Visit note: a maker of coffee counters that sells through dealers

They want a table-top, six-axis collaborative robot arm with an electric gripper. It lifts a gooseneck kettle, pours, and puts it back while staff work beside it. They expect 600 a year. The control cabinet is theirs. It gives 48 V, 150 W in ordinary work and 9 A for moments, and a CAN bus.

**Work**
- 3 kg at the tool face, gripper included, anywhere in reach. Every joint turns at 180°/s.
- With the tool pointing straight down and its face 300 mm above the counter, it must reach 450 mm from the base's axis.
- The base turns at least 240° each way.
- Repeatability at the tool face is ±0.1 mm, as dealers will also sell the arm for small parts.
- The full kettle weighs 1.1 kg. Its handle is 22 mm thick and 20 mm high, and the centre of mass lies 85 mm from the grip. It must not turn in the grip.

**Place**
- Four M6 screws on a 110 mm circle. The foot stays within a 150 mm circle; the supply plug may stand out behind.
- 14 kg at most with the gripper, so that one fitter can lift it.
- Steam, spills and daily wiping: IP54 for the arm. Nothing loose along the arm for cups to catch on; a short lead at the gripper is accepted.
- Tool face to ISO 9409-1-50-4-M6.

**People**
- ISO 10218-1 and ISO/TS 15066 apply. The arm stops on contact and holds its load if power fails.
- Dealers service it on the counter, so boards and plugs must be reachable with the arm standing.

**Money**
- Works cost below €6,000 with gripper, without cabinet. Tooling for the whole arm is limited to €100,000.
- We are a precision machining and drive-building shop, with three fitters for this line.

**Design reasoning**

## What the kettle and the counter ask of each joint

The shoulder's worst case is 3 kg at full stretch. The payload gives 3 × 9.81 × 0.63 = 19 N m, and the arm's own estimated weight adds 26 N m: 45 N m in all. Reaching full speed in 0.4 s adds about 20 N m.

The wrist's worst case is the full kettle, because it hangs about 260 mm beyond the tool face. With the gripper it puts about 7 N m on J4, against 6 N m for 3 kg at the face.

## Links that pour at 450 mm with a bent elbow

The shoulder axis lies 150.5 mm above the counter. The links are 246 and 228 mm, the wrist step is 117.5 mm, and J6 lies 105 mm behind the tool face. With the tool down and its face at 300 mm, J6 is 254.5 mm above the shoulder. That leaves √(474² − 254.5²) + 117.5 = 517 mm forward and, with the 115 mm side offset, 530 mm from the base axis. At 450 mm the elbow is still bent by about 60°.

| Choice | Alternative | Why it loses |
|---|---|---|
| Offset wrist, three like joints | Three axes through one point | Wrist joints 121.5 mm long cannot share a point without belts or bevel gears |
| Three joint sizes | The shoulder's size throughout | 2.8 kg heavier, so 15 kg; the shoulder load becomes 58 N m on a 52 N m gear |
| Strain wave gears | Planetary gears with 3′ of play | 3′ at 632 mm is 0.55 mm |
| A drive in each joint | Drives in the cabinet | Some 72 wires through the base joint; at 0.9 mm each they fill 46 mm², and the bore has 36 mm² |
| Pin brake | Hollow disc brake | A larger, dearer bought unit in six places |
| Gravity die castings | Pressure die castings | Five dear tools, and steel cores cannot leave the hollows |

The elbow could share the shoulder's size. Its own size saves 0.4 kg and 9 mm of diameter, at the price of another set of tools.

## One cartridge, three gear sizes

Gears of size 20, 17 and 14 have 200 and 202 teeth. The flexspline is fixed and the circular spline drives, so the ratio is 202 / 2 = 101. At 180°/s the motor turns at 3,030 rpm. Frameless motors give 0.8, 0.58 and 0.22 N m. At 70 % efficiency the gears set the limit everywhere:

| Axis | Needed, N m | Motor through gear | Gear rated / peak | Brake slips at |
|---|---|---|---|---|
| J1 | 20, accelerating | 57 | 52 / 107 | 62–93 |
| J2 | 45; 65 accelerating | 57 | 52 / 107 | 62–93 |
| J3 | 22 | 41 | 31 / 70 | 41–62 |
| J4 | 7 | 16 | 10 / 36 | 21–31 |
| J5 | 6 | 16 | 10 / 36 | 21–31 |
| J6 | under 1 with the kettle | 16 | 10 / 36 | 21–31 |

Each output runs on the gear's own crossed roller bearing. J1's also takes the shoulder moment as tilt, so its rating must be confirmed with the supplier.

To hold cost, all six joints share one design of motor shaft, cable tube, brake mechanism (apart from its wave spring), encoder board and drive board. Contact is sensed from motor current, which saves six torque sensors.

## Holding the kettle when power fails

A spring lifts a 6 mm pin by 2.5 mm between three teeth of a wheel on the motor shaft. A solenoid pushes it down for work. The wheel sits between friction linings, so a pin that catches at speed does not shock the gear. At the shoulder, 75 N × 2 faces × 13.7 mm × 0.3 × 101 gives 62 N m, above the load. At a friction of 0.45 it slips at 93 N m, below the gear's peak.

Three wide gaps give the pin time to rise, but a pin that first meets a tooth lets the wheel turn by a whole pitch, which is 120° / 101 = 1.2° at the joint. At full stretch the shoulder alone can let the tool sink 13 mm.

Lowering at full speed and stretch, the shoulder has only 62 − 45 = 17 N m left to stop with. That takes about 0.5 s and 40°, less what the gear's friction saves. Either the cabinet must keep up the 48 V until the drives have stopped the arm, which is a question to the buyer, or the controller must lower more slowly.

## Five wires through turning joints

Power, earth and a CAN pair run from board to board through the hollow shafts. The wires are loose and fine-stranded, and clipped or tied on both sides of each twist so that none reaches a plug. The base turns ±270°. That exceeds one turn, so a single fixed block cannot limit it; the controller does.

## Seams that carry torque and keep steam out

Links meet on spigots of 83, 75 and 61 mm. Radial screws hold them, and two 3 mm dowels in radial slots take the torque. A silicone band covers the screws. At turning seams its lip wipes the next face across a 0.7 mm gap. Caps close on foam gaskets, and the gears have O-rings and shaft seals.

At the gear's 107 N m peak each shoulder dowel takes 107 / (2 × 0.0388) = 1,380 N. Over 3 × 4 mm that averages 115 MPa in aluminium used as cast. This is high, and friction under the screws must share it. How much it takes has to be worked out before release; if too little, the seam needs more dowels.

The links themselves are lightly loaded. At the upper arm's waist, 72 mm outside and 64 mm inside, the same peak gives 8 MPa.

## A grip that cannot turn

The bought gripper squeezes with 80 N. Friction on two 20 mm square faces resists about 2 × 0.3 × 80 × 0.0077 = 0.37 N m, while the kettle turns with 1.1 × 9.81 × 0.085 = 0.9 N m. The fingers therefore have channels 20.2 mm wide and 4 mm deep round the handle. Each jaw opens 6 mm from the grip, which clears them. Two bent hooks sit under the fingers.

## Materials and processes at 600 arms

| Pieces | Material | Process, and what it asks |
|---|---|---|
| Base, forearm, joint housings | A356 | Gravity die cast round sand cores; walls about 4 mm, 7 mm in the base, milled at the mouths |
| Upper arm | 6061-T6 | Turned from thick tube; straight bore |
| Motor cases, rear plates, encoder hubs | 6061-T6 | Turned, drilled |
| Output flanges, brake hubs | 7075-T6 | Turned, drilled |
| Tool flange, adapter, gripper plate | 6061-T6 | Turned, drilled |
| Fingers | 6061-T6 | Milled from flat bar |
| Shafts, cable tubes, brake pins | 420 stainless | Turned or sawn, hardened, ground |
| Brake wheels | 420 stainless | Laser cut, hardened |
| Pin guides | Phosphor bronze | Turned |
| Brackets, pressure washers, hooks | 304 stainless | Laser cut; hooks bent |
| Brake springs | 304 stainless | Coiled |
| Base cover, tie bar | 5052-H32 | Laser cut |
| Caps; status lens | PC-ABS; PC | Injection moulded; taper along the pull |
| Bands; gaskets | Silicone; foam | Compression moulded; die cut |
| Boards | FR4 | Etched and reflowed |

Gears, motors, bearings, seals, solenoids, encoder rings, connectors and the gripper are bought. Gear sizes 20 and 14 need special flanges of 88 and 65 mm to fit the housings.

## Built on the bench, opened from the cap

Three fitters cannot build drives inside a standing arm. Motor, gear, brake wheel and pin are assembled as a cartridge, which enters its housing from the output end. The output flange, solenoid, boards and output encoder follow. The arm then grows from the base: thread the wires, seat the spigot, drive the screws, stretch the band. The tool flange, caps, base cover and gripper come last.

For service, three screws free a cap and expose the drive board, its plugs and the solenoid's hand button.

## Against the brief

| Target | Verdict |
|---|---|
| 3 kg anywhere in reach | Met on torque: 45 of 52 N m at J2. The gear's rating is for 2,000 rpm, so long work at full load and speed shortens its life |
| 180°/s | To be tested: the motors must reach 3,030 rpm under load on 48 V |
| 450 mm reach at 300 mm height | Met: 530 mm |
| Base ±240° | Met: ±270° |
| ±0.1 mm | To be tested |
| Kettle must not turn | Met: held by the channels, with 0.2 mm of play |
| Foot and counter screws | Met: 129 mm foot, four holes on 110 mm |
| 14 kg | Met: 12.2 kg estimated |
| IP54 | To be tested, once the screws of the caps and the base cover, which pass inside the gaskets and the O-ring, have seals under their heads |
| Nothing loose along the arm | Met: only the gripper's lead is outside |
| Tool face standard | Met in diameters and hole pattern; the depths are to be checked against the standard |
| 48 V, 150 W, 9 A for moments | To be tested; a full-speed lift at full stretch takes 45 × 3.14 / 0.7 = 200 W, which only the 9 A for moments covers, so the controller must limit the joints' total |
| Contact and safety standards | Missed until the controller ends the elbow's fold and keeps J6 and the gripper off the arm, as told below; the rest is to be tested. A trapped person cannot free a brake without removing a cap, but can push the arm away once its linings slip. At full stretch the shoulder asks for up to (93 + 45) / 0.63 = 220 N at the tool, with the gear's friction on top, and more closer in. Before release it must be tested whether one person can do this at every joint |
| Holds on power loss | Met at rest: at least 62 N m against 45 at J2, with up to 1.2° of sink at each joint; the gripper's own brake keeps its grip. Missed when lowering at full speed, until the run-on of about 40° is ended |
| Boards and plugs reachable | Missed in part: the drive boards and their plugs lie under the caps, but the encoder boards lie below the drive board and a hub, whose screw is driven through the side port in assembly; a trial must show that a bent key reaches this screw from the cap, or the screw must be moved; the tool board needs the tool flange off, and the socket's wiring in the base needs the arm off the counter. No board or plug lies in the base, and the socket's wires unplug under J1's cap. A question to the buyer: may dealers take off the gripper and tool flange to reach the tool board, and unscrew the arm from the counter to change the socket? |
| €6,000; €100,000 tooling | Not costed. Served by shared joint parts, current sensing and gravity dies. Both must be worked out before release, with tools for five castings, five injection mouldings and three bands |
| 600 a year, three fitters | Not shown: 200 arms each is about one a working day, which a timed trial build must confirm |

A fully folded elbow would bring the wrist against the shoulder: at 175° J4's axis would lie 27 mm from the shoulder's, inside its housing. The elbow must therefore turn only ±115°. J5's cap reaches 64 mm from J4's axis and the upper arm is 36 mm in radius, which leaves 228 × sin 65° − 64 − 36 = 106 mm between them, and more at the shoulder. A hand needs 100 mm. The limit costs some reach close to the base, but none at 450 mm. Only the controller ends the fold, so the limit must be safety-rated, which the buyer's cabinet has to support.

J6 and the gripper reach further out, and J4 and J5 can swing them against the arm at any elbow angle. Which angles of J4 and J5 the controller must bar, for each angle of the elbow, has to be worked out. The model that follows doesn't have these limits, and its elbow still turns ±175°. The limits, the test of pushing the arm away and an end to the run-on after power loss hold up its release, because people can be hurt without them.

design.py (build123d, millimetres) builds the pieces and their assembly, and ends with product, the parts list, where each made piece names the folder of its shop programs. Its other words: bodies: what moves as one, the first standing still; joins: how the copies of a body hold; joints: a tree, each at 0 in the pose drawn; after: joints that move first; holds_by: the pair that keeps a setting, or hand, or load; stops: copies that meet at the end of a range; couples: gears, screws, belts and cables; followers: pushed along until they touch; springs: their two ends; order: each copy with the way it comes from, and how far; show: about six seconds of the product at work; stands: false if it is held, hung or bolted down; mounted: what a wall, door or bench holds; comes_out: pulls right out; yearly: how many are made in a year; spec: the ratings, loads, sizes and flows of such a product; drives: what moves each axis; tools: tool points with their payload; unit: two parts of one bought reducer or screw; harnesses: wires and cables with their ends, holds and runs, cut to length. Part 1 of 3:

FILE: design.py
"""Six-axis collaborative arm for 3 kg, with an electric gripper that holds a kettle."""

from collections import defaultdict
from math import cos, radians, sin, tan
from types import SimpleNamespace as Sizes

from build123d import *


# ---------------------------------------------------------------- skeleton
SHOULDER_HEIGHT, UPPER_ARM, FOREARM, WRIST_OFFSET, TOOL_LENGTH = 150.5, 246, 228, 115, 105
SHOULDER_ANGLE, ELBOW_ANGLE, WRIST_1_ANGLE, WRIST_2_ANGLE, WRIST_3_ANGLE = 18, -81.5, 34, 28.5, -14

# ---------------------------------------------------------------- joint cartridges
# Radii, and heights above the housing's output face. Size 20 gear in J1 and J2, 17 in J3, 14 in the wrist. Sizes 20 and 14 are
# ordered with flanges of 88 and 65 in place of the stock 90 and 70, which their housings could not take
LARGE = Sizes(name="Large", screw=3, band=9, spigot=41.5, seam_screws=16, seam_screw=10, seam_z=-5.1,
              spline=35, spline_z=-3, spline_top=4.5, teeth=25.7, output_circle=31, output_screws=16, output_screw=16, output_seal=27.5,
              roller_bore=27.5, roller_split=35.5, roller_z=10.5, flange=44, brim_z=23, case_z=26, seat_z=33, brim_pilot=35, brim_seal=37,
              mount_circle=41, bolts=16, case=37.5, nose=16.5, stator=32, stator_bore=18.5, rear_circle=34.75,
              rated=52, peak=107, amps=4.8, lead="AWG20", slip_thick=0.3, slip_newtons=75)
MEDIUM = Sizes(name="Medium", screw=3, band=9, spigot=37.5, seam_screws=8, seam_screw=8, seam_z=-5.1,
               spline=30, spline_z=-2.2, spline_top=4.3, teeth=21.9, output_circle=27, output_screws=16, output_screw=16, output_seal=23.5,
               roller_bore=23.5, roller_split=31, roller_z=8.5, flange=40, brim_z=21, case_z=24, seat_z=31, brim_pilot=31, brim_seal=33,
               mount_circle=37, bolts=12, case=33, nose=16.5, stator=27, stator_bore=15.5, rear_circle=30,
               rated=31, peak=70, amps=3.5, lead="AWG22", slip_thick=0.25, slip_newtons=50)
SMALL = Sizes(name="Small", screw=2.5, band=7.5, spigot=30.5, seam_screws=8, seam_screw=8, seam_z=-4.2,
              spline=25, spline_z=-1.9, spline_top=4.1, teeth=17.9, output_circle=22, output_screws=8, output_screw=12, output_seal=19,
              roller_bore=19, roller_split=25, roller_z=8.5, flange=32.5, brim_z=19.2, case_z=21.6, seat_z=31, brim_pilot=24, brim_seal=26,
              mount_circle=29.5, bolts=12, case=26.5, nose=15.5, stator=21, stator_bore=13.5, rear_circle=23.75,
              rated=10, peak=36, amps=1.6, lead="AWG22", slip_thick=0.2, slip_newtons=25)
GEARS = (LARGE, MEDIUM, SMALL)
FIT, BOND, TIGHT, LEAD = 0.02, 0.03, 0.02, 0.4  # a side: play of a pilot, glue line, press of a bush or tube; lead-in chamfer
SEAM_FIT, GROUND_FIT = 0.01, 0.005  # a side: play of a spigot, H7/h6; of a hub on a ground seat
JOURNAL_TIGHT, SEAT_BOND = 0.005, 0.015  # a side: journals ground to k5; bonded bearing seat
TURNING_GAP, BAND_WALL, BAND_STRETCH, BAND_LIP, LIP_SQUEEZE = 0.7, 1.2, 0.02, 0.4, 0.3
DOWEL, DOWEL_LENGTH, DOWEL_HOLE, DOWEL_INSET, DOWEL_ANGLES = 3, 8, 4.8, 2.7, [90, 225]  # uneven, so a seam closes one way only
DOWEL_TIGHT, SLOT_PLAY, SLOT_ROOM = 0.02, 0.02, 0.6  # press of a seam's dowel; its slot is so much wider and longer than it
EDGE_BREAK = 0.4  # on cut rims that a hand meets
SEAT_THICK, MOUNT_SCREW, MOUNT_THREAD, UNIT_ANGLES = 11.5, 30, 8.3, [45, 135, 225, 315]  # the housing's seat for the cartridge
CORD, GROOVE_WIDTH, GROOVE_DEPTH = 1, 1.6, 0.8  # O-rings on both faces of the gear
GEAR_PILOT = 1.5  # spline and brim are piloted in the rings of the crossed roller bearing
NOSE_Z, SEAL, SEAL_WIDTH, TAIL_SEAL, TAIL_SEAL_WIDTH = 14, 12, 4, 7, 3  # lip seals outside and inside the motor shaft
JOURNAL, BEARING, BEARING_WIDTH, FRONT_BEARING_Z, REAR_BEARING_Z, WASHER_ROOM = 8.5, 13, 5, 21, 54, 0.7  # 6803
TAIL_BEARING, TAIL_BEARING_WIDTH, TAIL_BEARING_Z = 7.5, 4, 70.5  # 6700
STATOR_Z, STATOR_TOP, ROTOR_BORE, ROTOR_Z, ROTOR_TOP, CASE_TOP, PLATE_TOP = 29, 53, 10, 32, 50, 56, 61
SHAFT_Z, CAM_TOP, STUB_Z, SHAFT_TOP = 0.5, 11, 59.5, 69.5
SHAFT_BORE, CAM_SEAT, SEAL_TRACK, STUB = 5.25, 7.5, 8, 8  # the bearing passes over the seal's track without touching it
SHAFT_FLAT, FLAT_LENGTH, CAM_SCREW_Z, HUB_SCREW_Z = 0.6, 3.2, 7.8, 63.7
KEY_WIDTH, KEY_LENGTH, KEY_SUNK, KEYWAY, CAM_KEY_Z, HUB_KEY_Z = 2, 6, 1.2, 1, 5.5, 62.7  # parallel keys and keyways to DIN 6885
TUBE, TUBE_BORE, TUBE_BUSH, TUBE_LENGTH, TUBE_FLAT, TUBE_FLAT_Z, TUBE_FLAT_LENGTH = 5, 4.05, 8, 95, 0.2, 91.4, 4.8
WHEEL_Z, WHEEL_THICK, WHEEL_ROOT, WHEEL_TIP, WHEEL_TEETH, WHEEL_TOOTH = 70, 1.9, 16, 20.3, 3, 4
HUB, HUB_NOSE, HUB_FLANGE, HUB_FLAT = 12, 10.3, 15.5, 11.3
LINING_BORE, LINING, LINING_THICK, PRESSURE_THICK = 12.2, 15.2, 0.5, 0.76
SLIP_HEIGHT, SLIP_FREE, WAVE_PRESS = 1.6, 2.9, 0.2  # wave spring under the wheel; wave springs are drawn this far into what they press
RETAINER_GROOVE, RETAINER_WIDTH, RETAINER_THICK = 11.45, 1.3, 1.14  # groove to DIN 471 for a 24 shaft
PRESSURE_Z = WHEEL_Z - LINING_THICK - PRESSURE_THICK
SLIP_Z = PRESSURE_Z - SLIP_HEIGHT
RETAINER_Z = SLIP_Z - RETAINER_THICK  # the groove's lower wall, on which the spring seats the ring
# Nonius rings of 32 and 31 pole pairs, tracks on 13.04 and 9.44; one lies under the encoder board, one over it
RING_BORE, RING, RING_THICK, SENSOR_CIRCLE, SENSOR_HEIGHT, AIR_GAP = 8, 14.5, 1, 11.24, 0.9, 0.4
ENCODER_SLEEVE, ENCODER_DISC, ENCODER_BOSS, ENCODER_SCREW_Z, ENCODER_TOP = 5.8, 1.2, 7.8, 83.1, 85.4
PIN, PIN_AT, PIN_FOOT, PIN_Z, PIN_TOP, BRAKE_STROKE, BRAKE_ANGLE = 3, 20.3, 58, 65, 69.5, 2.5, 80
SPRING_Z, SPRING_D, SPRING_WIRE, SPRING_COILS, SPRING_FREE = 57.5, 4.2, 0.3, 7, 15  # 1.3 N released, 0.85 N engaged
GUIDE, GUIDE_SHANK, GUIDE_VENT, GUIDE_Z, GUIDE_TOP = 4.5, 4, 2.5, 56.3, 69.3
SOLENOID, SOLENOID_AT, SOLENOID_LENGTH, SOLENOID_THREAD, PLUNGER, PLUNGER_ROD = 6.5, 22.3, 20, 8, 3, 1
BRACKET, BRACKET_WIDTH, BRACKET_THICK, BRACKET_PILLAR, BRACKET_SPREAD = 6, 6.8, 1.9, 12, 25
REAR_ANGLES, PILLAR_ANGLES, PILLAR_CIRCLE, PILLAR_STUD = [35, 155, 275], [0, 120, 240], 23, 4.5
LEAD_HOLE, LEAD_AT, LEAD_PASS, LEAD_ANGLE, LEAD_BUSH_LENGTH, TUBE_BUSH_LENGTH = 6, 21, 25.5, 139, 4.9, 3
ENCODER_BOARD, DRIVE_BOARD, BOARD_THICK, BOARD_HOLE, BOARD_ROOM, LONG_PILLAR, SHORT_PILLAR = 26, 29.5, 1.6, 2.7, 0.6, 15, 6
NOTCH_WIDTH, NOTCH_ROOT, WINDOW_WIDTH, WINDOW_ROOT = 5, 21.5, 13, 18
CLIP_BORE, THIN_CLIP_BORE, CLIP_WALL, CLIP_WIDTH, CLIP_REACH, CLIP_TURN = 1.6, 1.25, 0.8, 5.5, 5, 140  # nylon clips of the bus
CLIP_LOOP = Pos(CLIP_REACH, 0, CLIP_BORE + CLIP_WALL) * Rot(90, 0, 0)
ENCODER_Z = PLATE_TOP + LONG_PILLAR
MOTOR_RING_Z = ENCODER_Z - SENSOR_HEIGHT - AIR_GAP - RING_THICK
OUTPUT_RING_Z = ENCODER_Z + BOARD_THICK + SENSOR_HEIGHT + AIR_GAP
SOLENOID_Z = PLATE_TOP + BRACKET_PILLAR + BRACKET_THICK
DRIVE_Z = ENCODER_Z + BOARD_THICK + SHORT_PILLAR
BOARD_TOP = DRIVE_Z + BOARD_THICK
# Sockets of the drive board (x, y, turn): bus through the tube, bus through the side port, motor, brake, encoders, light, tool
DRIVE_SOCKETS = {"J1": (8.2, -20.2, 180), "J2": (17.5, 9.5, 0), "J3": (-12.7, 6.3, 90), "J4": (14.5, 20, 90), "J5": (-14.5, -7, 90),
                 "J6": (5, 11.3, 0), "J7": (2, -12.2, 0)}
ENCODER_SOCKET, LIGHT_SOCKET = (-22, 0), (-4, 0)
BUS_PINS = ["+48V", "CANH", "CANL", "GND", "PE"]
ENCODER_PINS = ["+12V", "GND", "SCK", "MISO", "MOSI", "CS1", "CS2"]
TOOL_PINS = ["+24V", "DI1", "DI2", "DO1", "DO2", "AI1", "AI2", "GND"]
CORE_COLOURS = ["white", "brown", "green", "yellow", "grey", "pink", "blue", "red"]

# ---------------------------------------------------------------- housings and caps
# From the crossing of the two axes: to the output face, the side port, the cap's seam and its top
SHOULDER = Sizes(name="Shoulder", gear=LARGE, r=46.5, output=53, port=50, seam=41, top=61.5, recess=37.5,
                 blend=2.5, screw_circle=41.2, cap_screws=(30, 16, 16))
ELBOW = Sizes(name="Elbow", gear=MEDIUM, r=42, output=55, port=45, seam=36, top=59, recess=32.5,
              blend=2, screw_circle=36.5, cap_screws=(30, 20, 20))
WRIST = Sizes(name="Wrist", gear=SMALL, r=35, output=67.5, port=42.5, seam=30.5, top=54, recess=24.5,
              blend=3, screw_circle=29.3, cap_screws=(30, 20, 20))
WALL, PORT_TAPER, SLANT, COLLAR_EDGE = 4, 0.8, 10, 0.7
LEDGE, LEDGE_DEPTH = 6, 7  # behind each collar, for the dowels
CAP_ANGLES, CAP_WALL, CAP_TAPER, CAP_EDGE, CAP_RECESS, CAP_SEAT = [180, 43, -43], 2, 1.6, 3.5, 1.2, 4
CAP_COUNTERBORE, CAP_BOSS = 2.7, 4.6  # radii at the screw's seat and at the boss's root; the head has its room to DIN 974 after painting
BOSS, BOSS_DEPTH, GASKET, GASKET_FITTED, GASKET_WIDTH = 2.8, 11, 1.5, 1, 3.2
LENS_HOLE, LENS_DEPTH, LIGHT_BOARD = 20, 6.5, 18.5  # status light in the last cap

# ---------------------------------------------------------------- base and links
FOOT, FOOT_HEIGHT, FOOT_CIRCLE, FOOT_ANGLES, FOOT_SEAT, SCALLOP = 64.5, 18, 55, [45, 135, 225, 315], 12, 13.5
LIP_CIRCLE, LIP_CUTTER, LIP_Z, FOOT_DRAFT = 59, 9.525, 27.5, 0.4  # the lower lip of each scallop is blunted
BASE_TURN = -11  # the bolt pattern against the shoulder's axis
BASE_FLARE = [(62.6, 28), (56.4, 46), (50, 63), (47.2, 78)]
BASE_ROOM = [(56.5, 22), (49, 46), (43, 63), (40, 78)]
BASE_MOUTH, BASE_RIM, COVER, COVER_THICK, COVER_RECESS, COVER_CIRCLE, COVER_SEAL = 41, 8, 50, 3.04, 3.2, 45, 48.5
COVER_BORE = COVER + 0.2
SOCKET_Z, SOCKET_FACE, POST_AT, EARTH_Z, CLIP_Z = 16.5, 62.3, 37, 50, 60  # at the back
BASE_SEAM = SHOULDER_HEIGHT - SHOULDER.output
ARM_WAIST, ARM_WAIST_Z, ARM_BORE = 36, 146, 32
ARM_LOWER, ARM_UPPER = (38.7, 102), (37.4, 169)  # a point on each arc
WRIST_STEP = WRIST.output + SMALL.band + WRIST.port
SHOULDER_STEP = SHOULDER.output + LARGE.band + SHOULDER.port
FOREARM_SEAM = SHOULDER_STEP - ELBOW.output - (WRIST_OFFSET - WRIST_STEP)
FOREARM_END = FOREARM - WRIST.port - SMALL.band
# Round sections of the forearm: centre x, centre z, turn from the elbow's axis, outer and inner radius
FOREARM_ROWS = [(0, FOREARM_SEAM - MEDIUM.band, 0, 42, 31.3), (2, 37, 10, 41.3, 33), (8.5, 24, 23, 39.4, 34.5),
                (19, 13, 36, 36.2, 32.2), (33, 5, 51, 33, 29), (49, -0.5, 69, 30.4, 26.4), (67, -2.5, 85, 29, 25),
                (88, -2.5, 90, 28.8, 24.8), (110, -2.5, 90, 29.4, 25.2), (133, -2, 90, 30.8, 26.5),
                (156, -1, 90, 32.6, 27), (FOREARM_END, 0, 90, 35, 25)]

# ---------------------------------------------------------------- tool
# Tool face to ISO 9409-1-50-4-M6: 4 x M6 on 50, register 63 h8, recess 31.5 H7, pin hole 6 H7
TOOL_CIRCLE, TOOL_REGISTER, TOOL_RECESS, TOOL_PIN, TOOL_ANGLES = 25, 31.5, 15.75, 6, [45, 135, 225, 315]
TOOL_SEAM = TOOL_LENGTH - WRIST.output
TOOL_BODY, TOOL_STEP, TOOL_FLOOR, TOOL_BOARD, TOOL_BOARD_Z, TOOL_BOARD_CIRCLE = 33.8, 5, 13, 21, 10, 18.3
TOOL_BOARD_ANGLES, BUTTON_ANGLES, PLUG_ANGLE, FITTING_Z, FITTING_FACE, FITTING_SEAT = [51, 171, 291], [-9, 231], 111, 18.5, 32, 12.7
TOOL_RELIEF, TOOL_SOCKET_CIRCLE = 15, 10.5  # room for parts under the tool board; its sockets
TOOL_BEAD, TOOL_BEAD_WIDTH = 34.6, 2  # keeps the band against the housing
TIE_BAR_THICK, TIE_BAR_WIDTH, TIE_BAR_APEX, TIE_SPACER = 1.9, 4, 3.3, 12  # takes the bus's twist off the tool board's plug
ADAPTER, ADAPTER_LIP, ADAPTER_THICK, ADAPTER_LINE, PLATE, PLATE_THICK, PLATE_PILOT = 33.5, 3.5, 17, 10, 34, 11, 10
PLATE_CIRCLE, PLATE_ANGLES, PLATE_DOWEL = 28, [15, 105, 195, 285], 80
GRIPPER_WIDE, GRIPPER_THICK, GRIPPER_FOOT, GRIPPER_BODY, GRIPPER_GUIDE = 44, 30, 25, 62, 24
GRIPPER_SEAM, GRIPPER_WINDOW, GRIPPER_SLOT = 0.6, 34, 17
GRIPPER_HOLES = [(x, y) for x in (-16, 16) for y in (-9, 9)]
GRIPPER_LENGTH, GLAND_Y, GLAND_Z = GRIPPER_FOOT + GRIPPER_BODY + GRIPPER_GUIDE, 18.5, -27
GRIP, JAW_LENGTH, JAW_SCREWS = 11, 18, [(7, -4), (7, 4)]  # half the handle's thickness
JAW_RANGE = [-4, 6]
HOOK_SHEET, FINGER_THICK, FINGER_LENGTH, FINGER_WIDTH, FINGER_TOP, FINGER_STEP, FINGER_CORNER = 1.9, 4, 67, 20, 1, 19, 3
CHANNEL_FROM, CHANNEL_TO, CHANNEL_DEPTH = 26.4, 46.6, 4  # takes the kettle's handle, which friction alone would let turn
HOOK_SIDE, HOOK_TOP, HOOK_ROOT, HOOK_DROP, HOOK_REACH, HOOK_FROM, HOOK_TO = 34, -6, 3, 53, 61, 4.8, 13
LEAD_LOOP = [(-20, 68, -41), (-16, 77, -72), (-14, 60, -95), (-14, 33, -80)]  # the gripper's lead hangs through these
KETTLE_AT, KETTLE_TILT, KETTLE_OUT = (0, 73, -244), 74, 60  # middle of the rim; from the tool's axis; way out of the fingers

PITCH = {2: 0.4, 2.5: 0.45, 3: 0.5, 4: 0.7, 6: 1, 8: 0.5, 16: 1.5}
CLEAR = {2: 2.2, 2.5: 2.9, 3: 3.4, 4: 4.5, 6: 6.6}
HEAD = {2: 3.8, 2.5: 4.5, 3: 5.5, 4: 7, 6: 10}
KEY = {2: 1.5, 2.5: 2, 3: 2.5, 4: 3, 6: 5}
SUNK, UNREAMED = 0.2, 0.6  # a countersunk head below a round face; what a reamer leaves of a blind hole
UP, DOWN = (Align.CENTER, Align.CENTER, Align.MIN), (Align.CENTER, Align.CENTER, Align.MAX)


# ================================================================ sketches and holes
def polar(r, angle, z=0):
    return (r * cos(radians(angle)), r * sin(radians(angle)), z)


def broken(points):
    """An outline of (r, z) or (r, z, chamfer), with its chamfers cut."""
    out = []
    for k, p in enumerate(points):
        here = Vector(p[0], p[1])
        for q in (points[k - 1], points[(k + 1) % len(points)]) if len(p) > 2 else (None,):
            v = here + (Vector(q[0], q[1]) - here).normalized() * p[2] if q else here
            out.append((round(v.X, 4), round(v.Y, 4)))
    return out


def half_section(points, plane=Plane.XZ):
    with BuildSketch(plane) as sketch:
        with BuildLine():
            Polyline(*broken(points), close=True)
        make_face()
    return sketch.sketch


def ring_section(inner, outer, z0, z1):
    return half_section([(inner, z0), (outer, z0), (outer, z1), (inner, z1)])


ALONG_X = Plane((0, 0, 0), x_dir=(0, 0, 1), z_dir=(0, 1, 0))  # a half section of (r, x)


def facing(r, angles, z, way=1):
    """Mouths of holes on a bolt circle, in a face that looks up or down."""
    return [Plane(polar(r, a, z), x_dir=polar(1, a), z_dir=(0, 0, way)).location for a in angles]


def radial(r, angles, z):
    return [Plane(polar(r, a, z), x_dir=(0, 0, 1), z_dir=polar(1, a)).location for a in angles]


def drilled(places, d, depth, sink=0, flat=False, ream=False, slot=None):
    return Sizes(places=places, d=d, depth=depth, sink=sink, flat=flat, ream=ream, slot=slot, tap=0)


def tapped(places, d, depth, drill_depth=0):
    return Sizes(places=places, d=round(d - PITCH[d], 2), depth=drill_depth or depth + 2 * PITCH[d], sink=0, flat=False, ream=False,
                 slot=None, tap=d, tap_depth=depth)


def hole_shape(h):
    """What a hole takes away, from its mouth down: countersink, thread or slot, shank, drill point."""
    r = h.d / 2
    mouth = [(r, 1)]
    if h.tap:
        mouth = [(h.tap / 2, 1), (h.tap / 2, -h.tap_depth), (r, -h.tap_depth)]
    if h.sink:
        mouth = [(h.sink / 2 + 1, 1), (r, r - h.sink / 2)]
    if h.ream:
        mouth, r = [(r, 1), (r, UNREAMED - h.depth), (r - 0.1, UNREAMED - h.depth)], r - 0.1
    with BuildPart() as tool:
        revolve(half_section([(0, 1), *mouth, (r, -h.depth), (0, -h.depth - (0 if h.flat else 0.3 * h.d))]), Axis.Z)
        if h.slot:
            with BuildSketch(Plane.XY.offset(-h.slot.depth)):
                SlotOverall(h.slot.length, h.slot.width)
            extrude(amount=h.slot.depth + 1)
    return tool.part


def cut_holes(holes):
    for h in holes:
        shape = hole_shape(h)
        with Locations(*h.places):
            add(shape, mode=Mode.SUBTRACT)


def doweled(places, tight=0):
    return drilled(places, DOWEL - tight, DOWEL_HOLE, ream=True)


def slotted(places, pin=DOWEL, depth=DOWEL_HOLE):
    """A dowel's free end stands in a slot that points at the axis: the spigot alone centres, and the slot's flanks take the torque."""
    return drilled(places, pin - 0.2, depth, slot=Sizes(length=pin + SLOT_ROOM, width=pin + SLOT_PLAY, depth=depth - UNREAMED))


def seam_angles(g):
    return [360 / g.seam_screws * (k + 0.5) for k in range(g.seam_screws)]


def seam_dowels(g, seam, z, way=1):
    return [seam * at for at in facing(g.spigot - DOWEL_INSET, DOWEL_ANGLES, z, way)]


def collar_holes(size, seam):
    """Radial screws under the band draw the thin collar down on the spigot; two dowels in the ledge take the torque."""
    g = size.gear
    places = [seam * at for at in radial(size.r - BAND_WALL, seam_angles(g), g.seam_z)]
    return [drilled(places, CLEAR[g.screw], size.r - g.spigot, sink=2.24 * g.screw + 2 * SUNK),
            doweled(seam_dowels(g, seam, -g.band), DOWEL_TIGHT)]


def spigot_holes(g, seam, short=0.2):
    """short: how far the spigot's end stays off the ledge."""
    places = [seam * at for at in radial(g.spigot - SEAM_FIT, seam_angles(g), g.seam_z)]
    return [tapped(places, g.screw, g.seam_screw - 1.5), slotted(seam_dowels(g, seam, short - g.band, -1))]


def mount_angles(g):
    """Of the gear's bolt holes, four hold the cartridge together and these hold it in the housing."""
    return [a % 360 for a in (UNIT_ANGLES[0] + 360 / g.bolts * k for k in range(g.bolts)) if a not in UNIT_ANGLES]


def seat_dowel(g, z, way=1):
    return facing(g.mount_circle, [UNIT_ANGLES[2] - 180 / g.bolts], z, way)


def collar_profile(size):
    g, r = size.gear, size.r - BAND_WALL
    return [(g.spigot, -g.band), (r, -g.band), (r, -TURNING_GAP), (g.spigot, -TURNING_GAP, LEAD)]


def rim_chamfer(r, z, way=1):
    """What a chamfer takes off a face that looks up or down, from the radius r outward."""
    return half_section([(r - 0.2, z + 0.2 * way), (r + 1.2, z + 0.2 * way), (r + 1.2, z - 1.2 * way)])


def collar_edge(size):
    """The bright chamfer beside the band."""
    return rim_chamfer(size.r - COLLAR_EDGE, -size.gear.band)


def spigot_profile(size):
    """From the link's skin to the end of its spigot."""
    g, r = size.gear, size.r - BAND_WALL
    return [(r, 0), (r, -TURNING_GAP), (g.spigot - SEAM_FIT, -TURNING_GAP), (g.spigot - SEAM_FIT, 0.2 - g.band, LEAD)]


# ================================================================ housings
def port_seam(size):
    return Plane((size.port + size.gear.band, 0, 0), x_dir=(0, 0, 1), z_dir=(1, 0, 0)).location


def cap_plane(size, lift=0):
    return Plane(Pos(0, 0, size.seam) * Rot(0, -SLANT, 0)).offset(lift)


def cap_points(size):
    """Where the cap's screws cross the seam."""
    return [(x, y, size.seam + x * tan(radians(SLANT))) for x, y, _ in (polar(size.screw_circle, a) for a in CAP_ANGLES)]


def housing_room(size, stock=0):
    """The hollow of a housing; stock is left in the bores that are machined"""
    g, inner, z = size.gear, size.r - WALL, -size.output
    side, mouth, top = inner - PORT_TAPER, g.spigot - LEDGE, g.seat_z + SEAT_THICK
    with BuildPart() as room:
        revolve(half_section([(0, 0), (side, 0), (side, size.port - LEDGE_DEPTH - LEDGE), (mouth, size.port - LEDGE_DEPTH),
                              (mouth, size.port + 12), (0, size.port + 12)], ALONG_X), Axis.X)
        with Locations((0, 0, z + top)):  # the cartridge's seat runs on across the port
            Cylinder(g.flange + 3, top, align=DOWN, mode=Mode.SUBTRACT)
            Box(1.4 * size.r, 2 * size.r, top, align=DOWN, mode=Mode.SUBTRACT)
        revolve(half_section([(0, z - 4), (g.flange - stock, z - 4), (g.flange - stock, z + g.seat_z - stock),
                              (g.case + 0.3 - stock, z + g.seat_z - stock), (g.case + 0.3 - stock, z + top),
                              (inner, z + top, 2), (inner, size.top), (0, size.top)]), Axis.Z)
        for (x, y, rim), angle in zip(cap_points(size), CAP_ANGLES):  # bosses for the cap's screws
            with BuildSketch(Plane((x, y, rim - BOSS_DEPTH), x_dir=polar(1, angle), z_dir=(0, 0, 1))):
                with Locations((4, 0)):
                    SlotCenterToCenter(8, 2 * BOSS)
            extrude(amount=50, mode=Mode.SUBTRACT)
    return room.part


def housing_holes(size):
    g, z = size.gear, size.gear.seat_z - size.output
    return [tapped(facing(g.mount_circle, mount_angles(g), z, -1), g.screw, MOUNT_THREAD), doweled(seat_dowel(g, z, -1)),
            tapped([Pos(p) for p in cap_points(size)], 2.5, 7), *collar_holes(size, port_seam(size))]


def housing_skin(size):
    """Barrel and side port, blended where they meet."""
    with BuildPart() as skin:
        with Locations((0, 0, -size.output)):
            Cylinder(size.r, size.output + size.top, align=UP, rotation=(0, 0, 180))
        revolve(half_section([(0, 0), (size.r - PORT_TAPER, 0), (size.r, size.port), (0, size.port)], ALONG_X), Axis.X)
        fillet(skin.edges().filter_by(GeomType.BSPLINE), size.blend)
    return skin.part


def housing(size):
    g, z = size.gear, -size.output
    skin, room = housing_skin(size), housing_room(size)
    with BuildPart() as part:
        add(skin)
        split(bisect_by=cap_plane(size), keep=Keep.BOTTOM)
        revolve(port_seam(size) * half_section(collar_profile(size)), Axis.X)
        revolve(port_seam(size) * collar_edge(size), Axis.X, mode=Mode.SUBTRACT)
        add(room, mode=Mode.SUBTRACT)
        with Locations((0, 0, z)):  # lead-in for the cartridge
            Cone(g.flange + LEAD, g.flange - LEAD, 2 * LEAD, align=UP, mode=Mode.SUBTRACT)
        cut_holes(housing_holes(size))
    return part.part


def make_shoulder_housing():
    return housing(SHOULDER)


def make_elbow_housing():
    return housing(ELBOW)


def make_wrist_housing():
    return housing(WRIST)


# ================================================================ caps, gaskets and bands
def cap_body(size, wall=0):
    """The cap's outside, or with a wall its inside, drawn down past the seam."""
    rise = size.r * tan(radians(SLANT))
    r, top, low = size.r - wall, size.top - wall, size.seam - rise - 2 - wall
    with BuildPart() as body:
        with BuildSketch(Plane.XZ) as outline:
            Polygon((0, low), (r + 0.1, low), (r - 0.25, size.seam + rise + 2), (r - CAP_TAPER, top),
                    (size.recess + 0.4 + wall / 2, top), (size.recess - 0.4 + wall / 2, top - CAP_RECESS),
                    (0, top - CAP_RECESS), align=None)
            fillet(outline.vertices().group_by(Axis.Y)[-1].sort_by(Axis.X)[-1], CAP_EDGE - wall)
        revolve(axis=Axis.Z)
    return body.part


def cap_room(size):
    """What the mould's core forms: the inside, less three bosses, and their tapered holes."""
    seat, inside = size.top - CAP_SEAT, cap_body(size, CAP_WALL)
    with BuildPart() as room:
        add(inside)
        with Locations(*facing(size.screw_circle + 0.8, CAP_ANGLES, size.top)):
            Cone(3.3, CAP_BOSS, 40, align=DOWN, mode=Mode.SUBTRACT)
        with Locations(*facing(size.screw_circle, CAP_ANGLES, seat)):
            Cone(1.8, CLEAR[2.5] / 2, 30, align=DOWN)
    return room.part


def cap_skin(size, window=False):
    """What the mould's cavity forms: the outside, with the seats of the screws."""
    outside = cap_body(size)
    with BuildPart() as skin:
        add(outside)
        with Locations(*facing(size.screw_circle, CAP_ANGLES, size.top - CAP_SEAT)):
            Cone(CAP_COUNTERBORE, CAP_COUNTERBORE + 0.1, CAP_SEAT + 1, align=UP, mode=Mode.SUBTRACT)
        if window:
            with Locations((0, 0, size.top)):
                Cylinder(LENS_HOLE, CAP_RECESS + CAP_WALL, align=DOWN, mode=Mode.SUBTRACT)
    return skin.part


def cap_stops(size):
    """Inside the gasket the bosses run on down to the housing, so the screws clamp solid and the gasket's squeeze is set"""
    with BuildPart() as stops:
        Cylinder(size.screw_circle + 1, size.top, align=UP, rotation=(0, 0, 90))
        split(bisect_by=cap_plane(size), keep=Keep.TOP)
    return stops.part


def cap(size, window=False):
    skin, room, stops = cap_skin(size, window), cap_room(size), cap_stops(size)
    with BuildPart() as above:
        with BuildSketch(cap_plane(size, GASKET_FITTED)):
            Circle(2 * size.r)
        extrude(amount=size.top)
        add(stops)
    with BuildPart() as part:
        add(skin)
        add(room, mode=Mode.SUBTRACT)
        add(above.part, mode=Mode.INTERSECT)
    return part.part


def make_shoulder_cap():
    return cap(SHOULDER)


def make_elbow_cap():
    return cap(ELBOW)


def make_wrist_cap():
    return cap(WRIST)


def make_light_cap():
    return cap(WRIST, window=True)


def lens_profile():
    """z = 0 on the floor of the cap's recess."""
    return [(0, CAP_RECESS), (WRIST.recess - 0.7, CAP_RECESS, LEAD), (WRIST.recess - 0.7, 0), (LENS_HOLE - 0.1, 0),
            (LENS_HOLE - 0.2, -LENS_DEPTH, 0.3), (LIGHT_BOARD + 0.1, -LENS_DEPTH, 0.3),
            (LIGHT_BOARD + 0.1, BOARD_THICK - LENS_DEPTH), (LIGHT_BOARD - 0.7, BOARD_THICK - LENS_DEPTH),
            (LIGHT_BOARD - 0.8, -0.8), (0, -0.8)]


def make_light_lens():
    with BuildPart() as part:
        revolve(half_section(lens_profile()), Axis.Z)
    return part.part


def gasket(size):
    """Closed-cell EPDM foam, squeezed by a third"""
    long, r = 1 / cos(radians(SLANT)), size.r - 0.2
    with BuildPart() as part:
        with BuildSketch():
            Ellipse(r * long, r)
            Ellipse((r - GASKET_WIDTH) * long, r - GASKET_WIDTH, mode=Mode.SUBTRACT)
        extrude(amount=GASKET)
    return part.part


def make_shoulder_gasket():
    return gasket(SHOULDER)


def make_elbow_gasket():
    return gasket(ELBOW)


def make_wrist_gasket():
    return gasket(WRIST)


def band_bore(size):
    return round((size.r - BAND_WALL) * (1 - BAND_STRETCH), 1)


def band(size):
    """Elastic band over a seam and its screws, drawn as moulded, 2 % under its seat. Stretched on, it stands
    a little proud, and its lip wipes the middle of the next housing's face"""
    bore, z = band_bore(size), -size.gear.band
    with BuildPart() as part:
        revolve(half_section([(bore, z), (size.r, z), (size.r, -0.4), (bore + 3 * BAND_LIP, -0.4), (bore + BAND_LIP, LIP_SQUEEZE),
                              (bore, LIP_SQUEEZE)]), Axis.Z)
    return part.part


def make_shoulder_band():
    return band(SHOULDER)


def make_elbow_band():
    return band(ELBOW)


def make_wrist_band():
    return band(WRIST)


# ================================================================ base and links
def base_skin():
    neck = BASE_SEAM - LARGE.band
    with BuildPart() as skin:
        with BuildSketch(Plane.XZ):
            with BuildLine():
                Polyline((SHOULDER.r, neck), (0, neck), (0, 0), (FOOT, 0), (FOOT - FOOT_DRAFT, FOOT_HEIGHT))
                Spline((FOOT - FOOT_DRAFT, FOOT_HEIGHT), *BASE_FLARE, (SHOULDER.r, neck), tangents=[(-0.03, 1), (-0.03, 1)])
            make_face()
        revolve(axis=Axis.Z)
    return skin.part


def base_room():
    mouth = LARGE.spigot - LEDGE
    with BuildPart() as room:
        revolve(half_section([(0, -4), (BASE_MOUTH, -4), (BASE_MOUTH, BASE_RIM), (BASE_ROOM[0][0], BASE_RIM, 1.2), *BASE_ROOM,
                              (mouth, BASE_SEAM - LARGE.band - LEDGE_DEPTH), (mouth, BASE_SEAM + 3), (0, BASE_SEAM + 3)]), Axis.Z)
        with BuildSketch(Plane.XY.offset(BASE_RIM - 1)):  # walls behind the scallops
            with Locations(*facing(FOOT_CIRCLE - 1, FOOT_ANGLES, 0)):
                Circle(SCALLOP / 2 + WALL)
        extrude(amount=70, mode=Mode.SUBTRACT)
        for angle, z in ((90, EARTH_Z), (180, CLIP_Z)):  # posts for the earth screw and the cable's clip
            with Locations(polar(POST_AT, angle, z)):
                Cylinder(4.5, BASE_SEAM - LARGE.band - 3 - z, align=UP, mode=Mode.SUBTRACT)
    return room.part


COVER_ANGLES = [0, 120, 240]


def base_holes():
    return [drilled(facing(FOOT_CIRCLE, FOOT_ANGLES, 0, -1), CLEAR[6], FOOT_SEAT + 1),
            tapped(facing(COVER_CIRCLE, COVER_ANGLES, COVER_RECESS, -1), 3, 6),
            tapped(facing(POST_AT, [90], EARTH_Z, -1), 4, 9), tapped(facing(POST_AT, [180], CLIP_Z, -1), 2.5, 6),
            tapped(radial(SOCKET_FACE, [90], SOCKET_Z), 16, 11), *collar_holes(SHOULDER, Pos(0, 0, BASE_SEAM))]


def make_base():
    skin, room = base_skin(), base_room()
    with BuildPart() as part:
        add(skin)
        revolve(Pos(0, 0, BASE_SEAM) * half_section(collar_profile(SHOULDER)), Axis.Z)
        revolve(Pos(0, 0, BASE_SEAM) * collar_edge(SHOULDER), Axis.Z, mode=Mode.SUBTRACT)
        add(room, mode=Mode.SUBTRACT)
        revolve(rim_chamfer(FOOT - EDGE_BREAK, 0, -1), Axis.Z, mode=Mode.SUBTRACT)
        Cylinder(COVER_BORE, COVER_RECESS, align=UP, mode=Mode.SUBTRACT)
        Cone(COVER_BORE + LEAD, COVER_BORE - LEAD, 2 * LEAD, align=UP, mode=Mode.SUBTRACT)  # lead-in for the cover
        revolve(groove_section(COVER_SEAL, COVER_RECESS), Axis.Z, mode=Mode.SUBTRACT)
        with Locations(*facing(FOOT_CIRCLE, FOOT_ANGLES, FOOT_SEAT)):  # scallops over the bolts
            Cylinder(SCALLOP / 2, 70, align=UP, mode=Mode.SUBTRACT)
        with Locations(*facing(LIP_CIRCLE, FOOT_ANGLES, LIP_Z)):
            Cylinder(LIP_CUTTER / 2, 30, align=UP, mode=Mode.SUBTRACT)
        with Locations(*radial(SOCKET_FACE, [90], SOCKET_Z)):  # spot face of the socket
            Cylinder(11, 5, align=UP, mode=Mode.SUBTRACT)
        cut_holes(base_holes())
    return part.part


def base_cover_holes():
    return [drilled(facing(COVER_CIRCLE, COVER_ANGLES, 0, -1), CLEAR[3], COVER_THICK + 1, sink=2.24 * 3)]


def make_base_cover():
    with BuildPart() as part:
        Cylinder(COVER, COVER_THICK, align=UP)
        cut_holes(base_cover_holes())
    return part.part


ARM_START, ARM_END = SHOULDER.port + LARGE.band, UPPER_ARM - ELBOW.port - MEDIUM.band


def upper_arm_ends():
    """The outline from the elbow's end of the skin, through the bore, to the shoulder's end."""
    low = [(p[0], ARM_START + p[1], *p[2:]) for p in spigot_profile(SHOULDER)]
    high = [(p[0], ARM_END - p[1], *p[2:]) for p in spigot_profile(ELBOW)]
    return broken([(ELBOW.r, ARM_END), *high, (ARM_BORE, high[-1][1], LEAD), (ARM_BORE, low[-1][1], LEAD), *low[::-1],
                   (SHOULDER.r, ARM_START)])


def upper_arm_holes():
    return spigot_holes(LARGE, Pos(0, 0, ARM_START)) + spigot_holes(MEDIUM, Pos(0, 0, ARM_END) * Rot(180, 0, 0))


def make_upper_arm():
    with BuildPart() as part:
        with BuildSketch(Plane.XZ):
            with BuildLine():
                Polyline(*upper_arm_ends())
                ThreePointArc((SHOULDER.r, ARM_START), ARM_LOWER, (ARM_WAIST, ARM_WAIST_Z))
                ThreePointArc((ARM_WAIST, ARM_WAIST_Z), ARM_UPPER, (ELBOW.r, ARM_END))
            make_face()
        revolve(axis=Axis.Z)
        revolve(rim_chamfer(SHOULDER.r - EDGE_BREAK, ARM_START, -1), Axis.Z, mode=Mode.SUBTRACT)
        revolve(rim_chamfer(ELBOW.r - EDGE_BREAK, ARM_END), Axis.Z, mode=Mode.SUBTRACT)
        cut_holes(upper_arm_holes())
    return part.part


FOREARM_WRIST = Plane((FOREARM_END, 0, 0), x_dir=(0, 0, -1), z_dir=(-1, 0, 0)).location


def forearm_body(inside=False):
    """The forearm's skin, or its room, which runs out past both ends."""
    with BuildPart() as body:
        for x, z, turn, outer, inner in FOREARM_ROWS:
            with BuildSketch(Plane(Pos(x, 0, z) * Rot(0, -turn, 0))):
                Circle(inner if inside else outer)
        loft()
        if inside:
            extrude(body.faces().filter_by(GeomType.PLANE), amount=13)
    return body.part


def forearm_holes():
    return collar_holes(ELBOW, Pos(0, 0, FOREARM_SEAM)) + spigot_holes(SMALL, FOREARM_WRIST)


def make_forearm():
    skin, room = forearm_body(), forearm_body(inside=True)
    with BuildPart() as part:
        add(skin)
        revolve(Pos(0, 0, FOREARM_SEAM) * half_section(collar_profile(ELBOW)), Axis.Z)
        revolve(Pos(0, 0, FOREARM_SEAM) * collar_edge(ELBOW), Axis.Z, mode=Mode.SUBTRACT)
        revolve(FOREARM_WRIST * half_section([(0, 0), *spigot_profile(WRIST), (0, 0.2 - SMALL.band)]), Axis.X)
        revolve(FOREARM_WRIST * rim_chamfer(WRIST.r - EDGE_BREAK, 0, -1), Axis.X, mode=Mode.SUBTRACT)
        add(room, mode=Mode.SUBTRACT)
        cut_holes(forearm_holes())
    return part.part


# ================================================================ cartridge, made pieces
def output_flange_profile(g):
    z, top, bore = -g.band, -TURNING_GAP, TUBE - TIGHT
    return [(bore, z, 0.2), (g.spigot - SEAM_FIT, z, LEAD), (g.spigot - SEAM_FIT, top, LEAD), (g.spline, top, LEAD),
            (g.spline, g.spline_z), (bore, g.spline_z, 0.3)]


def output_angles(g):
    """Between the radial screws."""
    pitch = 360 / g.output_screws
    return [seam_angles(g)[0] + pitch * (k + 0.5) for k in range(g.output_screws)]


def output_seat(g):
    return -g.band + g.screw + 0.2


def output_flange_holes(g):
    mouths = facing(g.output_circle, output_angles(g), -g.band, -1)
    return [drilled(mouths, HEAD[g.screw] + 0.5, g.screw + 0.2, flat=True), drilled(mouths, CLEAR[g.screw], g.band + g.spline_z + 0.3),
            *spigot_holes(g, Pos(), short=0)]


def groove_section(r, z0):
    return ring_section(r - GROOVE_WIDTH / 2, r + GROOVE_WIDTH / 2, z0, z0 + GROOVE_DEPTH)


def output_flange(g):
    with BuildPart() as part:
        revolve(half_section(output_flange_profile(g)), Axis.Z)
        revolve(groove_section(g.output_seal, g.spline_z - GROOVE_DEPTH), Axis.Z, mode=Mode.SUBTRACT)
        cut_holes(output_flange_holes(g))
    return part.part


def make_large_output_flange():
    return output_flange(LARGE)


def make_medium_output_flange():
    return output_flange(MEDIUM)


def make_small_output_flange():
    return output_flange(SMALL)


def motor_case_profile(g):
    lip, floor, seat = BEARING - 1.5, STATOR_Z - 1, BEARING + SEAT_BOND
    return [(SEAL, NOSE_Z, LEAD), (g.nose, NOSE_Z, LEAD), (g.nose, g.case_z - 1.5), (g.brim_pilot - FIT, g.case_z - 1.5, LEAD),
            (g.brim_pilot - FIT, g.case_z), (g.flange - FIT, g.case_z, LEAD), (g.flange - FIT, g.seat_z, LEAD), (g.case, g.seat_z),
            (g.case, CASE_TOP, LEAD), (g.stator, CASE_TOP, LEAD), (g.stator, STATOR_Z), (g.stator - 1.5, STATOR_Z),
            (g.stator - 1.5, floor), (seat, floor, LEAD), (seat, FRONT_BEARING_Z), (lip, FRONT_BEARING_Z),
            (lip, NOSE_Z + SEAL_WIDTH), (SEAL, NOSE_Z + SEAL_WIDTH)]


def motor_case_holes(g):
    through = g.seat_z - g.case_z + 1.2
    return [drilled(facing(g.mount_circle, mount_angles(g), g.case_z, -1), CLEAR[g.screw], through),
            tapped(facing(g.mount_circle, UNIT_ANGLES, g.case_z, -1), g.screw, through),
            tapped(facing(g.rear_circle, REAR_ANGLES, CASE_TOP), 2.5, 6), doweled(seat_dowel(g, g.seat_z))]


def motor_case(g):
    with BuildPart() as part:
        revolve(half_section(motor_case_profile(g)), Axis.Z)
        revolve(groove_section(g.brim_seal, g.case_z), Axis.Z, mode=Mode.SUBTRACT)
        cut_holes(motor_case_holes(g))
    return part.part


def make_large_motor_case():
    return motor_case(LARGE)


def make_medium_motor_case():
    return motor_case(MEDIUM)


def make_small_motor_case():
    return motor_case(SMALL)


def rear_plate_profile(g):
    z, back, lip = REAR_BEARING_Z, REAR_BEARING_Z + BEARING_WIDTH + WASHER_ROOM, BEARING - 2
    seat = BEARING + FIT / 2  # the rear bearing slides under its wave washer
    return [(seat, z, LEAD), (g.stator - FIT, z, LEAD), (g.stator - FIT, CASE_TOP), (g.case, CASE_TOP),
            (g.case, PLATE_TOP, 0.3), (lip, PLATE_TOP), (lip, back), (seat, back)]


BRACKET_ANGLES = [BRAKE_ANGLE - BRACKET_SPREAD, BRAKE_ANGLE + BRACKET_SPREAD]


def rear_plate_holes(g):
    through = PLATE_TOP - REAR_BEARING_Z + 1
    return [drilled(facing(PIN_AT, [BRAKE_ANGLE], PLATE_TOP), 2 * GUIDE_SHANK, through + 1, ream=True),
            drilled(facing(g.rear_circle, REAR_ANGLES, PLATE_TOP), CLEAR[2.5], through - 2),
            drilled(facing(LEAD_AT, [LEAD_ANGLE], PLATE_TOP), LEAD_HOLE, through),
            tapped(facing(PILLAR_CIRCLE, PILLAR_ANGLES + BRACKET_ANGLES, PLATE_TOP), 2.5, through)]


def rear_plate(g):
    with BuildPart() as part:
        revolve(half_section(rear_plate_profile(g)), Axis.Z)
        cut_holes(rear_plate_holes(g))
    return part.part


def make_large_rear_plate():
    return rear_plate(LARGE)


def make_medium_rear_plate():
    return rear_plate(MEDIUM)


def make_small_rear_plate():
    return rear_plate(SMALL)


# Ground seats of the motor shaft (radius, from, to): wave generator, seal, front bearing, rotor, rear bearing, brake hub
SHAFT_SEATS = [(CAM_SEAT - GROUND_FIT, SHAFT_Z, CAM_TOP), (SEAL_TRACK, CAM_TOP, FRONT_BEARING_Z - 1),
               (JOURNAL + JOURNAL_TIGHT, FRONT_BEARING_Z - 1, FRONT_BEARING_Z + BEARING_WIDTH), (ROTOR_BORE - BOND, ROTOR_Z, ROTOR_TOP + 1),
               (JOURNAL + JOURNAL_TIGHT, REAR_BEARING_Z, STUB_Z), (STUB - GROUND_FIT, STUB_Z, SHAFT_TOP)]
# Distance from the axis and height: floors of the keyways, and opposite them the flats for the set screws
SHAFT_KEYS = [(CAM_SEAT - KEY_SUNK, CAM_KEY_Z), (STUB - KEY_SUNK, HUB_KEY_Z)]
SHAFT_FLATS = [(CAM_SEAT - SHAFT_FLAT, CAM_SCREW_Z), (STUB - SHAFT_FLAT, HUB_SCREW_Z)]
KEY_SEATS = [radial(x, [0], z)[0] for x, z in SHAFT_KEYS]


def motor_shaft_profile(stock=0):
    """stock is left on the seats for grinding."""
    cam, track, front, rotor, rear, stub = (Sizes(r=r + stock, z0=z0, z1=z1) for r, z0, z1 in SHAFT_SEATS)
    shoulder, collar, edge, seal_z = JOURNAL + 1.2, ROTOR_BORE + 1.5, 0.2 + stock, SHAFT_TOP - TAIL_SEAL_WIDTH
    return [(SHAFT_BORE, SHAFT_Z, 0.3), (cam.r, cam.z0, edge), (cam.r, cam.z1), (track.r, track.z0, edge), (track.r, track.z1),
            (front.r, front.z0, edge), (front.r, front.z1), (shoulder, front.z1), (shoulder, ROTOR_Z - 3), (collar, ROTOR_Z - 3),
            (collar, ROTOR_Z), (rotor.r, rotor.z0), (rotor.r, rotor.z1), (shoulder, rotor.z1 + 1), (shoulder, rear.z0), (rear.r, rear.z0),
            (rear.r, rear.z1, edge), (stub.r, stub.z0), (stub.r, stub.z1, edge), (TAIL_SEAL, SHAFT_TOP, 0.3), (TAIL_SEAL, seal_z),
            (SHAFT_BORE, seal_z)]


def make_motor_shaft():
    with BuildPart() as part:
        revolve(half_section(motor_shaft_profile()), Axis.Z)
        with BuildSketch(*KEY_SEATS):
            SlotOverall(KEY_LENGTH, KEY_WIDTH)
        extrude(amount=KEY_WIDTH, mode=Mode.SUBTRACT)
        with Locations(*[(-x - 1, 0, z) for x, z in SHAFT_FLATS]):
            Box(2, 8, FLAT_LENGTH, mode=Mode.SUBTRACT)
    return part.part


def cable_tube_profile():
    return [(TUBE_BORE, 0), (TUBE, 0, 0.2), (TUBE, TUBE_LENGTH, 0.2), (TUBE_BORE, TUBE_LENGTH)]


def make_cable_tube():
    """Pressed through the output flange; hard and ground for the tail seal and the tail bearing."""
    with BuildPart() as part:
        revolve(half_section(cable_tube_profile()), Axis.Z)
        with Locations((TUBE - TUBE_FLAT + 1, 0, TUBE_FLAT_Z)):
            Box(2, 8, TUBE_FLAT_LENGTH, mode=Mode.SUBTRACT)
    return part.part


HUB_FLAT_TOP = WHEEL_Z - LINING_THICK / 2


def brake_hub_profile():
    face, top, z = WHEEL_Z + WHEEL_THICK + LINING_THICK, MOTOR_RING_Z + RING_THICK - 0.2, PLATE_TOP + 0.4
    seat, lip, floor = TAIL_BEARING + SEAT_BOND, TAIL_BEARING - 0.75, SHAFT_TOP + 0.2
    return [(STUB, STUB_Z, 0.1), (HUB_NOSE, STUB_Z, 0.3), (HUB_NOSE, z), (HUB, z, 0.3), (HUB, face), (HUB_FLANGE, face), (HUB_FLANGE, top),
            (RING + BOND, top, 0.2), (RING + BOND, MOTOR_RING_Z), (seat, MOTOR_RING_Z, 0.3), (seat, TAIL_BEARING_Z), (lip, TAIL_BEARING_Z),
            (lip, floor), (STUB, floor)]


def brake_hub_holes():
    return [tapped(radial(HUB, [180], HUB_SCREW_Z), 3, HUB - STUB + 1.3)]


def cut_keyway(bore):
    Box(bore + KEYWAY, KEY_WIDTH, 2 * TUBE_LENGTH, align=(Align.MIN, Align.CENTER, Align.CENTER), mode=Mode.SUBTRACT)


def make_brake_hub():
    with BuildPart() as part:
        revolve(half_section(brake_hub_profile()), Axis.Z)
        revolve(ring_section(RETAINER_GROOVE, HUB + 1, RETAINER_Z, RETAINER_Z + RETAINER_WIDTH), Axis.Z, mode=Mode.SUBTRACT)
        with Locations(*facing(HUB_FLAT + 1, [90, 270], HUB_FLAT_TOP)):  # these flats drive the pressure washer
            Box(2, HUB, HUB_FLAT_TOP - STUB_Z, align=DOWN, mode=Mode.SUBTRACT)
        cut_keyway(STUB)
        cut_holes(brake_hub_holes())
    return part.part


def make_brake_wheel():
    """Lined on both sides, between the hub's flange and the pressure washer. It holds the arm, and slips when the pin catches
    it at speed; a gap between two teeth then lasts 5 ms, in which the pin rises all the way."""
    with BuildPart() as part:
        with BuildSketch():
            Circle(WHEEL_ROOT)
            with PolarLocations(WHEEL_ROOT, WHEEL_TEETH):
                RectangleRounded(2 * (WHEEL_TIP - WHEEL_ROOT), WHEEL_TOOTH, 1)
            Circle(HUB + 0.15, mode=Mode.SUBTRACT)
        extrude(amount=WHEEL_THICK)
    return part.part


def make_pressure_washer():
    with BuildSketch() as bore:
        Circle(HUB + 0.15)
        Rectangle(2 * LINING, 2 * (HUB_FLAT + 0.1), mode=Mode.INTERSECT)
    with BuildPart() as part:
        with BuildSketch():
            Circle(LINING)
            add(bore.sketch, mode=Mode.SUBTRACT)
        extrude(amount=PRESSURE_THICK)
    return part.part


def brake_pin_profile(stock=0):
    r, pocket = PIN - BOND + stock, SPRING_D / 2 + 0.05
    return [(pocket, PIN_FOOT), (r, PIN_FOOT, 0.2 + stock), (r, PIN_TOP, 0.2 + stock), (0, PIN_TOP), (0, PIN_Z), (pocket, PIN_Z)]


def make_brake_pin():
    """A hard cup over the spring. The solenoid's rod pushes it down from outside the circle of the teeth."""
    with BuildPart() as part:
        revolve(half_section(brake_pin_profile()), Axis.Z)
    return part.part


def pin_guide_profile():
    shank = GUIDE_SHANK + TIGHT
    return [(0, GUIDE_Z), (shank, GUIDE_Z, 0.3), (shank, PLATE_TOP), (GUIDE, PLATE_TOP), (GUIDE, GUIDE_TOP, 0.2),
            (PIN, GUIDE_TOP, 0.2), (PIN, SPRING_Z), (0, SPRING_Z)]


def make_pin_guide():
    """Pressed into the rear plate, into which it leads the wheel's push."""
    with BuildPart() as part:
        revolve(half_section(pin_guide_profile()), Axis.Z)
        cut_holes([drilled([Pos(0, 0, SPRING_Z)], GUIDE_VENT, 2)])
    return part.part

def make_brake_spring():
    with BuildPart() as part:
        revolve(ring_section(SPRING_D / 2 - SPRING_WIRE, SPRING_D / 2, 0, PIN_Z - SPRING_Z), Axis.Z)
    return part.part


def solenoid_bracket_outline():
    """About the solenoid's axis; x points away from the joint's. Its end clears the corners of the long pillar beside it."""
    x, y, _ = polar(PILLAR_CIRCLE, BRACKET_SPREAD)
    with BuildSketch() as outline:
        Circle(BRACKET)
        SlotCenterPoint((x - SOLENOID_AT, 0), (x - SOLENOID_AT, y), BRACKET_WIDTH)
    return outline.sketch


def solenoid_bracket_holes():
    seats = [Pos(-SOLENOID_AT, 0) * at for at in facing(PILLAR_CIRCLE, [-BRACKET_SPREAD, BRACKET_SPREAD], BRACKET_THICK)]
    return [tapped([Pos(0, 0, BRACKET_THICK)], SOLENOID_THREAD, BRACKET_THICK + 1.2),
            drilled(seats, CLEAR[2.5], BRACKET_THICK + 1, sink=2.24 * 2.5)]


def make_solenoid_bracket():
    outline = solenoid_bracket_outline()
    with BuildPart() as part:
        extrude(outline, amount=BRACKET_THICK)
        cut_holes(solenoid_bracket_holes())
    return part.part


def encoder_hub_profile():
    z, seat, neck, bore = TAIL_BEARING_Z + TAIL_BEARING_WIDTH, OUTPUT_RING_Z + RING_THICK, RING_BORE - BOND, TUBE + GROUND_FIT
    return [(bore, z, 0.2), (ENCODER_SLEEVE, z), (ENCODER_SLEEVE, OUTPUT_RING_Z + 0.1), (neck, OUTPUT_RING_Z + 0.1, 0.2), (neck, seat),
            (RING, seat), (RING, seat + ENCODER_DISC), (ENCODER_BOSS, seat + ENCODER_DISC), (ENCODER_BOSS, ENCODER_TOP, 0.3),
            (bore, ENCODER_TOP, 0.2)]


def encoder_hub_holes():
    return [tapped(radial(ENCODER_BOSS, [0], ENCODER_SCREW_Z), 2.5, ENCODER_BOSS - TUBE + 1.2)]


def make_encoder_hub():
    """Its sleeve stops on the tail bearing's inner ring, which sets the air gap. With its set screw loose the joint comes apart."""
    with BuildPart() as part:
        revolve(half_section(encoder_hub_profile()), Axis.Z)
        cut_holes(encoder_hub_holes())
    return part.part


def joint_board_outline(r, hub):
    with BuildSketch() as outline:
        Circle(r)
        Circle(hub + BOARD_ROOM, mode=Mode.SUBTRACT)
        with Locations(*facing(PILLAR_CIRCLE, PILLAR_ANGLES, 0)):
            Circle(BOARD_HOLE / 2, mode=Mode.SUBTRACT)
        with Locations(*facing(NOTCH_ROOT + 6, [LEAD_ANGLE], 0)):  # the motor's leads pass here
            SlotOverall(12, NOTCH_WIDTH, mode=Mode.SUBTRACT)
        with Locations(*facing(SOLENOID_AT + 6, [BRAKE_ANGLE], 0)):  # and the solenoid here
            SlotCenterToCenter(12, 2 * (SOLENOID + BOARD_ROOM), mode=Mode.SUBTRACT)
    return outline.sketch


def make_drive_board():
    outline = joint_board_outline(DRIVE_BOARD, ENCODER_BOSS)
    with BuildPart() as part:
        with BuildSketch():
            add(outline)
            with Locations((-WINDOW_ROOT - 7, 0)):  # over the encoder board's plug
                RectangleRounded(14, WINDOW_WIDTH, 1, mode=Mode.SUBTRACT)
            with Locations(*facing(WRIST.screw_circle, CAP_ANGLES[1:], 0)):  # passes the bosses of the wrist's housing
                Circle(BOSS + BOARD_ROOM, mode=Mode.SUBTRACT)
        extrude(amount=BOARD_THICK)
    return part.part


def make_encoder_board():
    outline = joint_board_outline(ENCODER_BOARD, ENCODER_SLEEVE)
    with BuildPart() as part:
        extrude(outline, amount=BOARD_THICK)
    return part.part


def make_tool_board():
    with BuildPart() as part:
        with BuildSketch():
            Circle(TOOL_BOARD)
            with Locations(*facing(TOOL_BOARD_CIRCLE, TOOL_BOARD_ANGLES, 0)):
                Circle(CLEAR[2] / 2, mode=Mode.SUBTRACT)
        extrude(amount=BOARD_THICK)
    return part.part


def make_light_board():
    with BuildPart() as part:
        Cylinder(LIGHT_BOARD, BOARD_THICK, align=UP)
    return part.part


# ================================================================ tool end, made pieces
def tool_flange_profile():
    top, ledge, room = TOOL_SEAM - TURNING_GAP, TOOL_SEAM - SMALL.band, SMALL.spigot - LEDGE
    return [(0, TOOL_STEP), (TOOL_RECESS, TOOL_STEP), (TOOL_RECESS, 0, LEAD), (TOOL_REGISTER - FIT, 0, 0.6),
            (TOOL_REGISTER - FIT, TOOL_STEP), (TOOL_BODY, TOOL_STEP, 1), (TOOL_BODY, ledge - TOOL_BEAD_WIDTH),
            (TOOL_BEAD, ledge - TOOL_BEAD_WIDTH, 0.5), (TOOL_BEAD, ledge), (TOOL_BODY, ledge), (TOOL_BODY, top), (SMALL.spigot, top, LEAD),
            (SMALL.spigot, ledge), (room, ledge), (room, TOOL_FLOOR), (TOOL_BOARD + 0.3, TOOL_FLOOR),
            (TOOL_BOARD + 0.3, TOOL_BOARD_Z), (TOOL_RELIEF, TOOL_BOARD_Z), (TOOL_RELIEF, TOOL_BOARD_Z - 3), (0, TOOL_BOARD_Z - 3)]


def tool_flange_holes():
    return [tapped(facing(TOOL_CIRCLE, TOOL_ANGLES, 0, -1), 6, 8.6),
            drilled(facing(TOOL_CIRCLE, [0], 0, -1), TOOL_PIN, 7, ream=True),
            tapped(facing(TOOL_BOARD_CIRCLE, TOOL_BOARD_ANGLES, TOOL_BOARD_Z), 2, 5.2),
            tapped(radial(FITTING_FACE, [PLUG_ANGLE, *BUTTON_ANGLES], FITTING_Z), 8, 5.5, drill_depth=9),
            *collar_holes(WRIST, Pos(0, 0, TOOL_SEAM))]
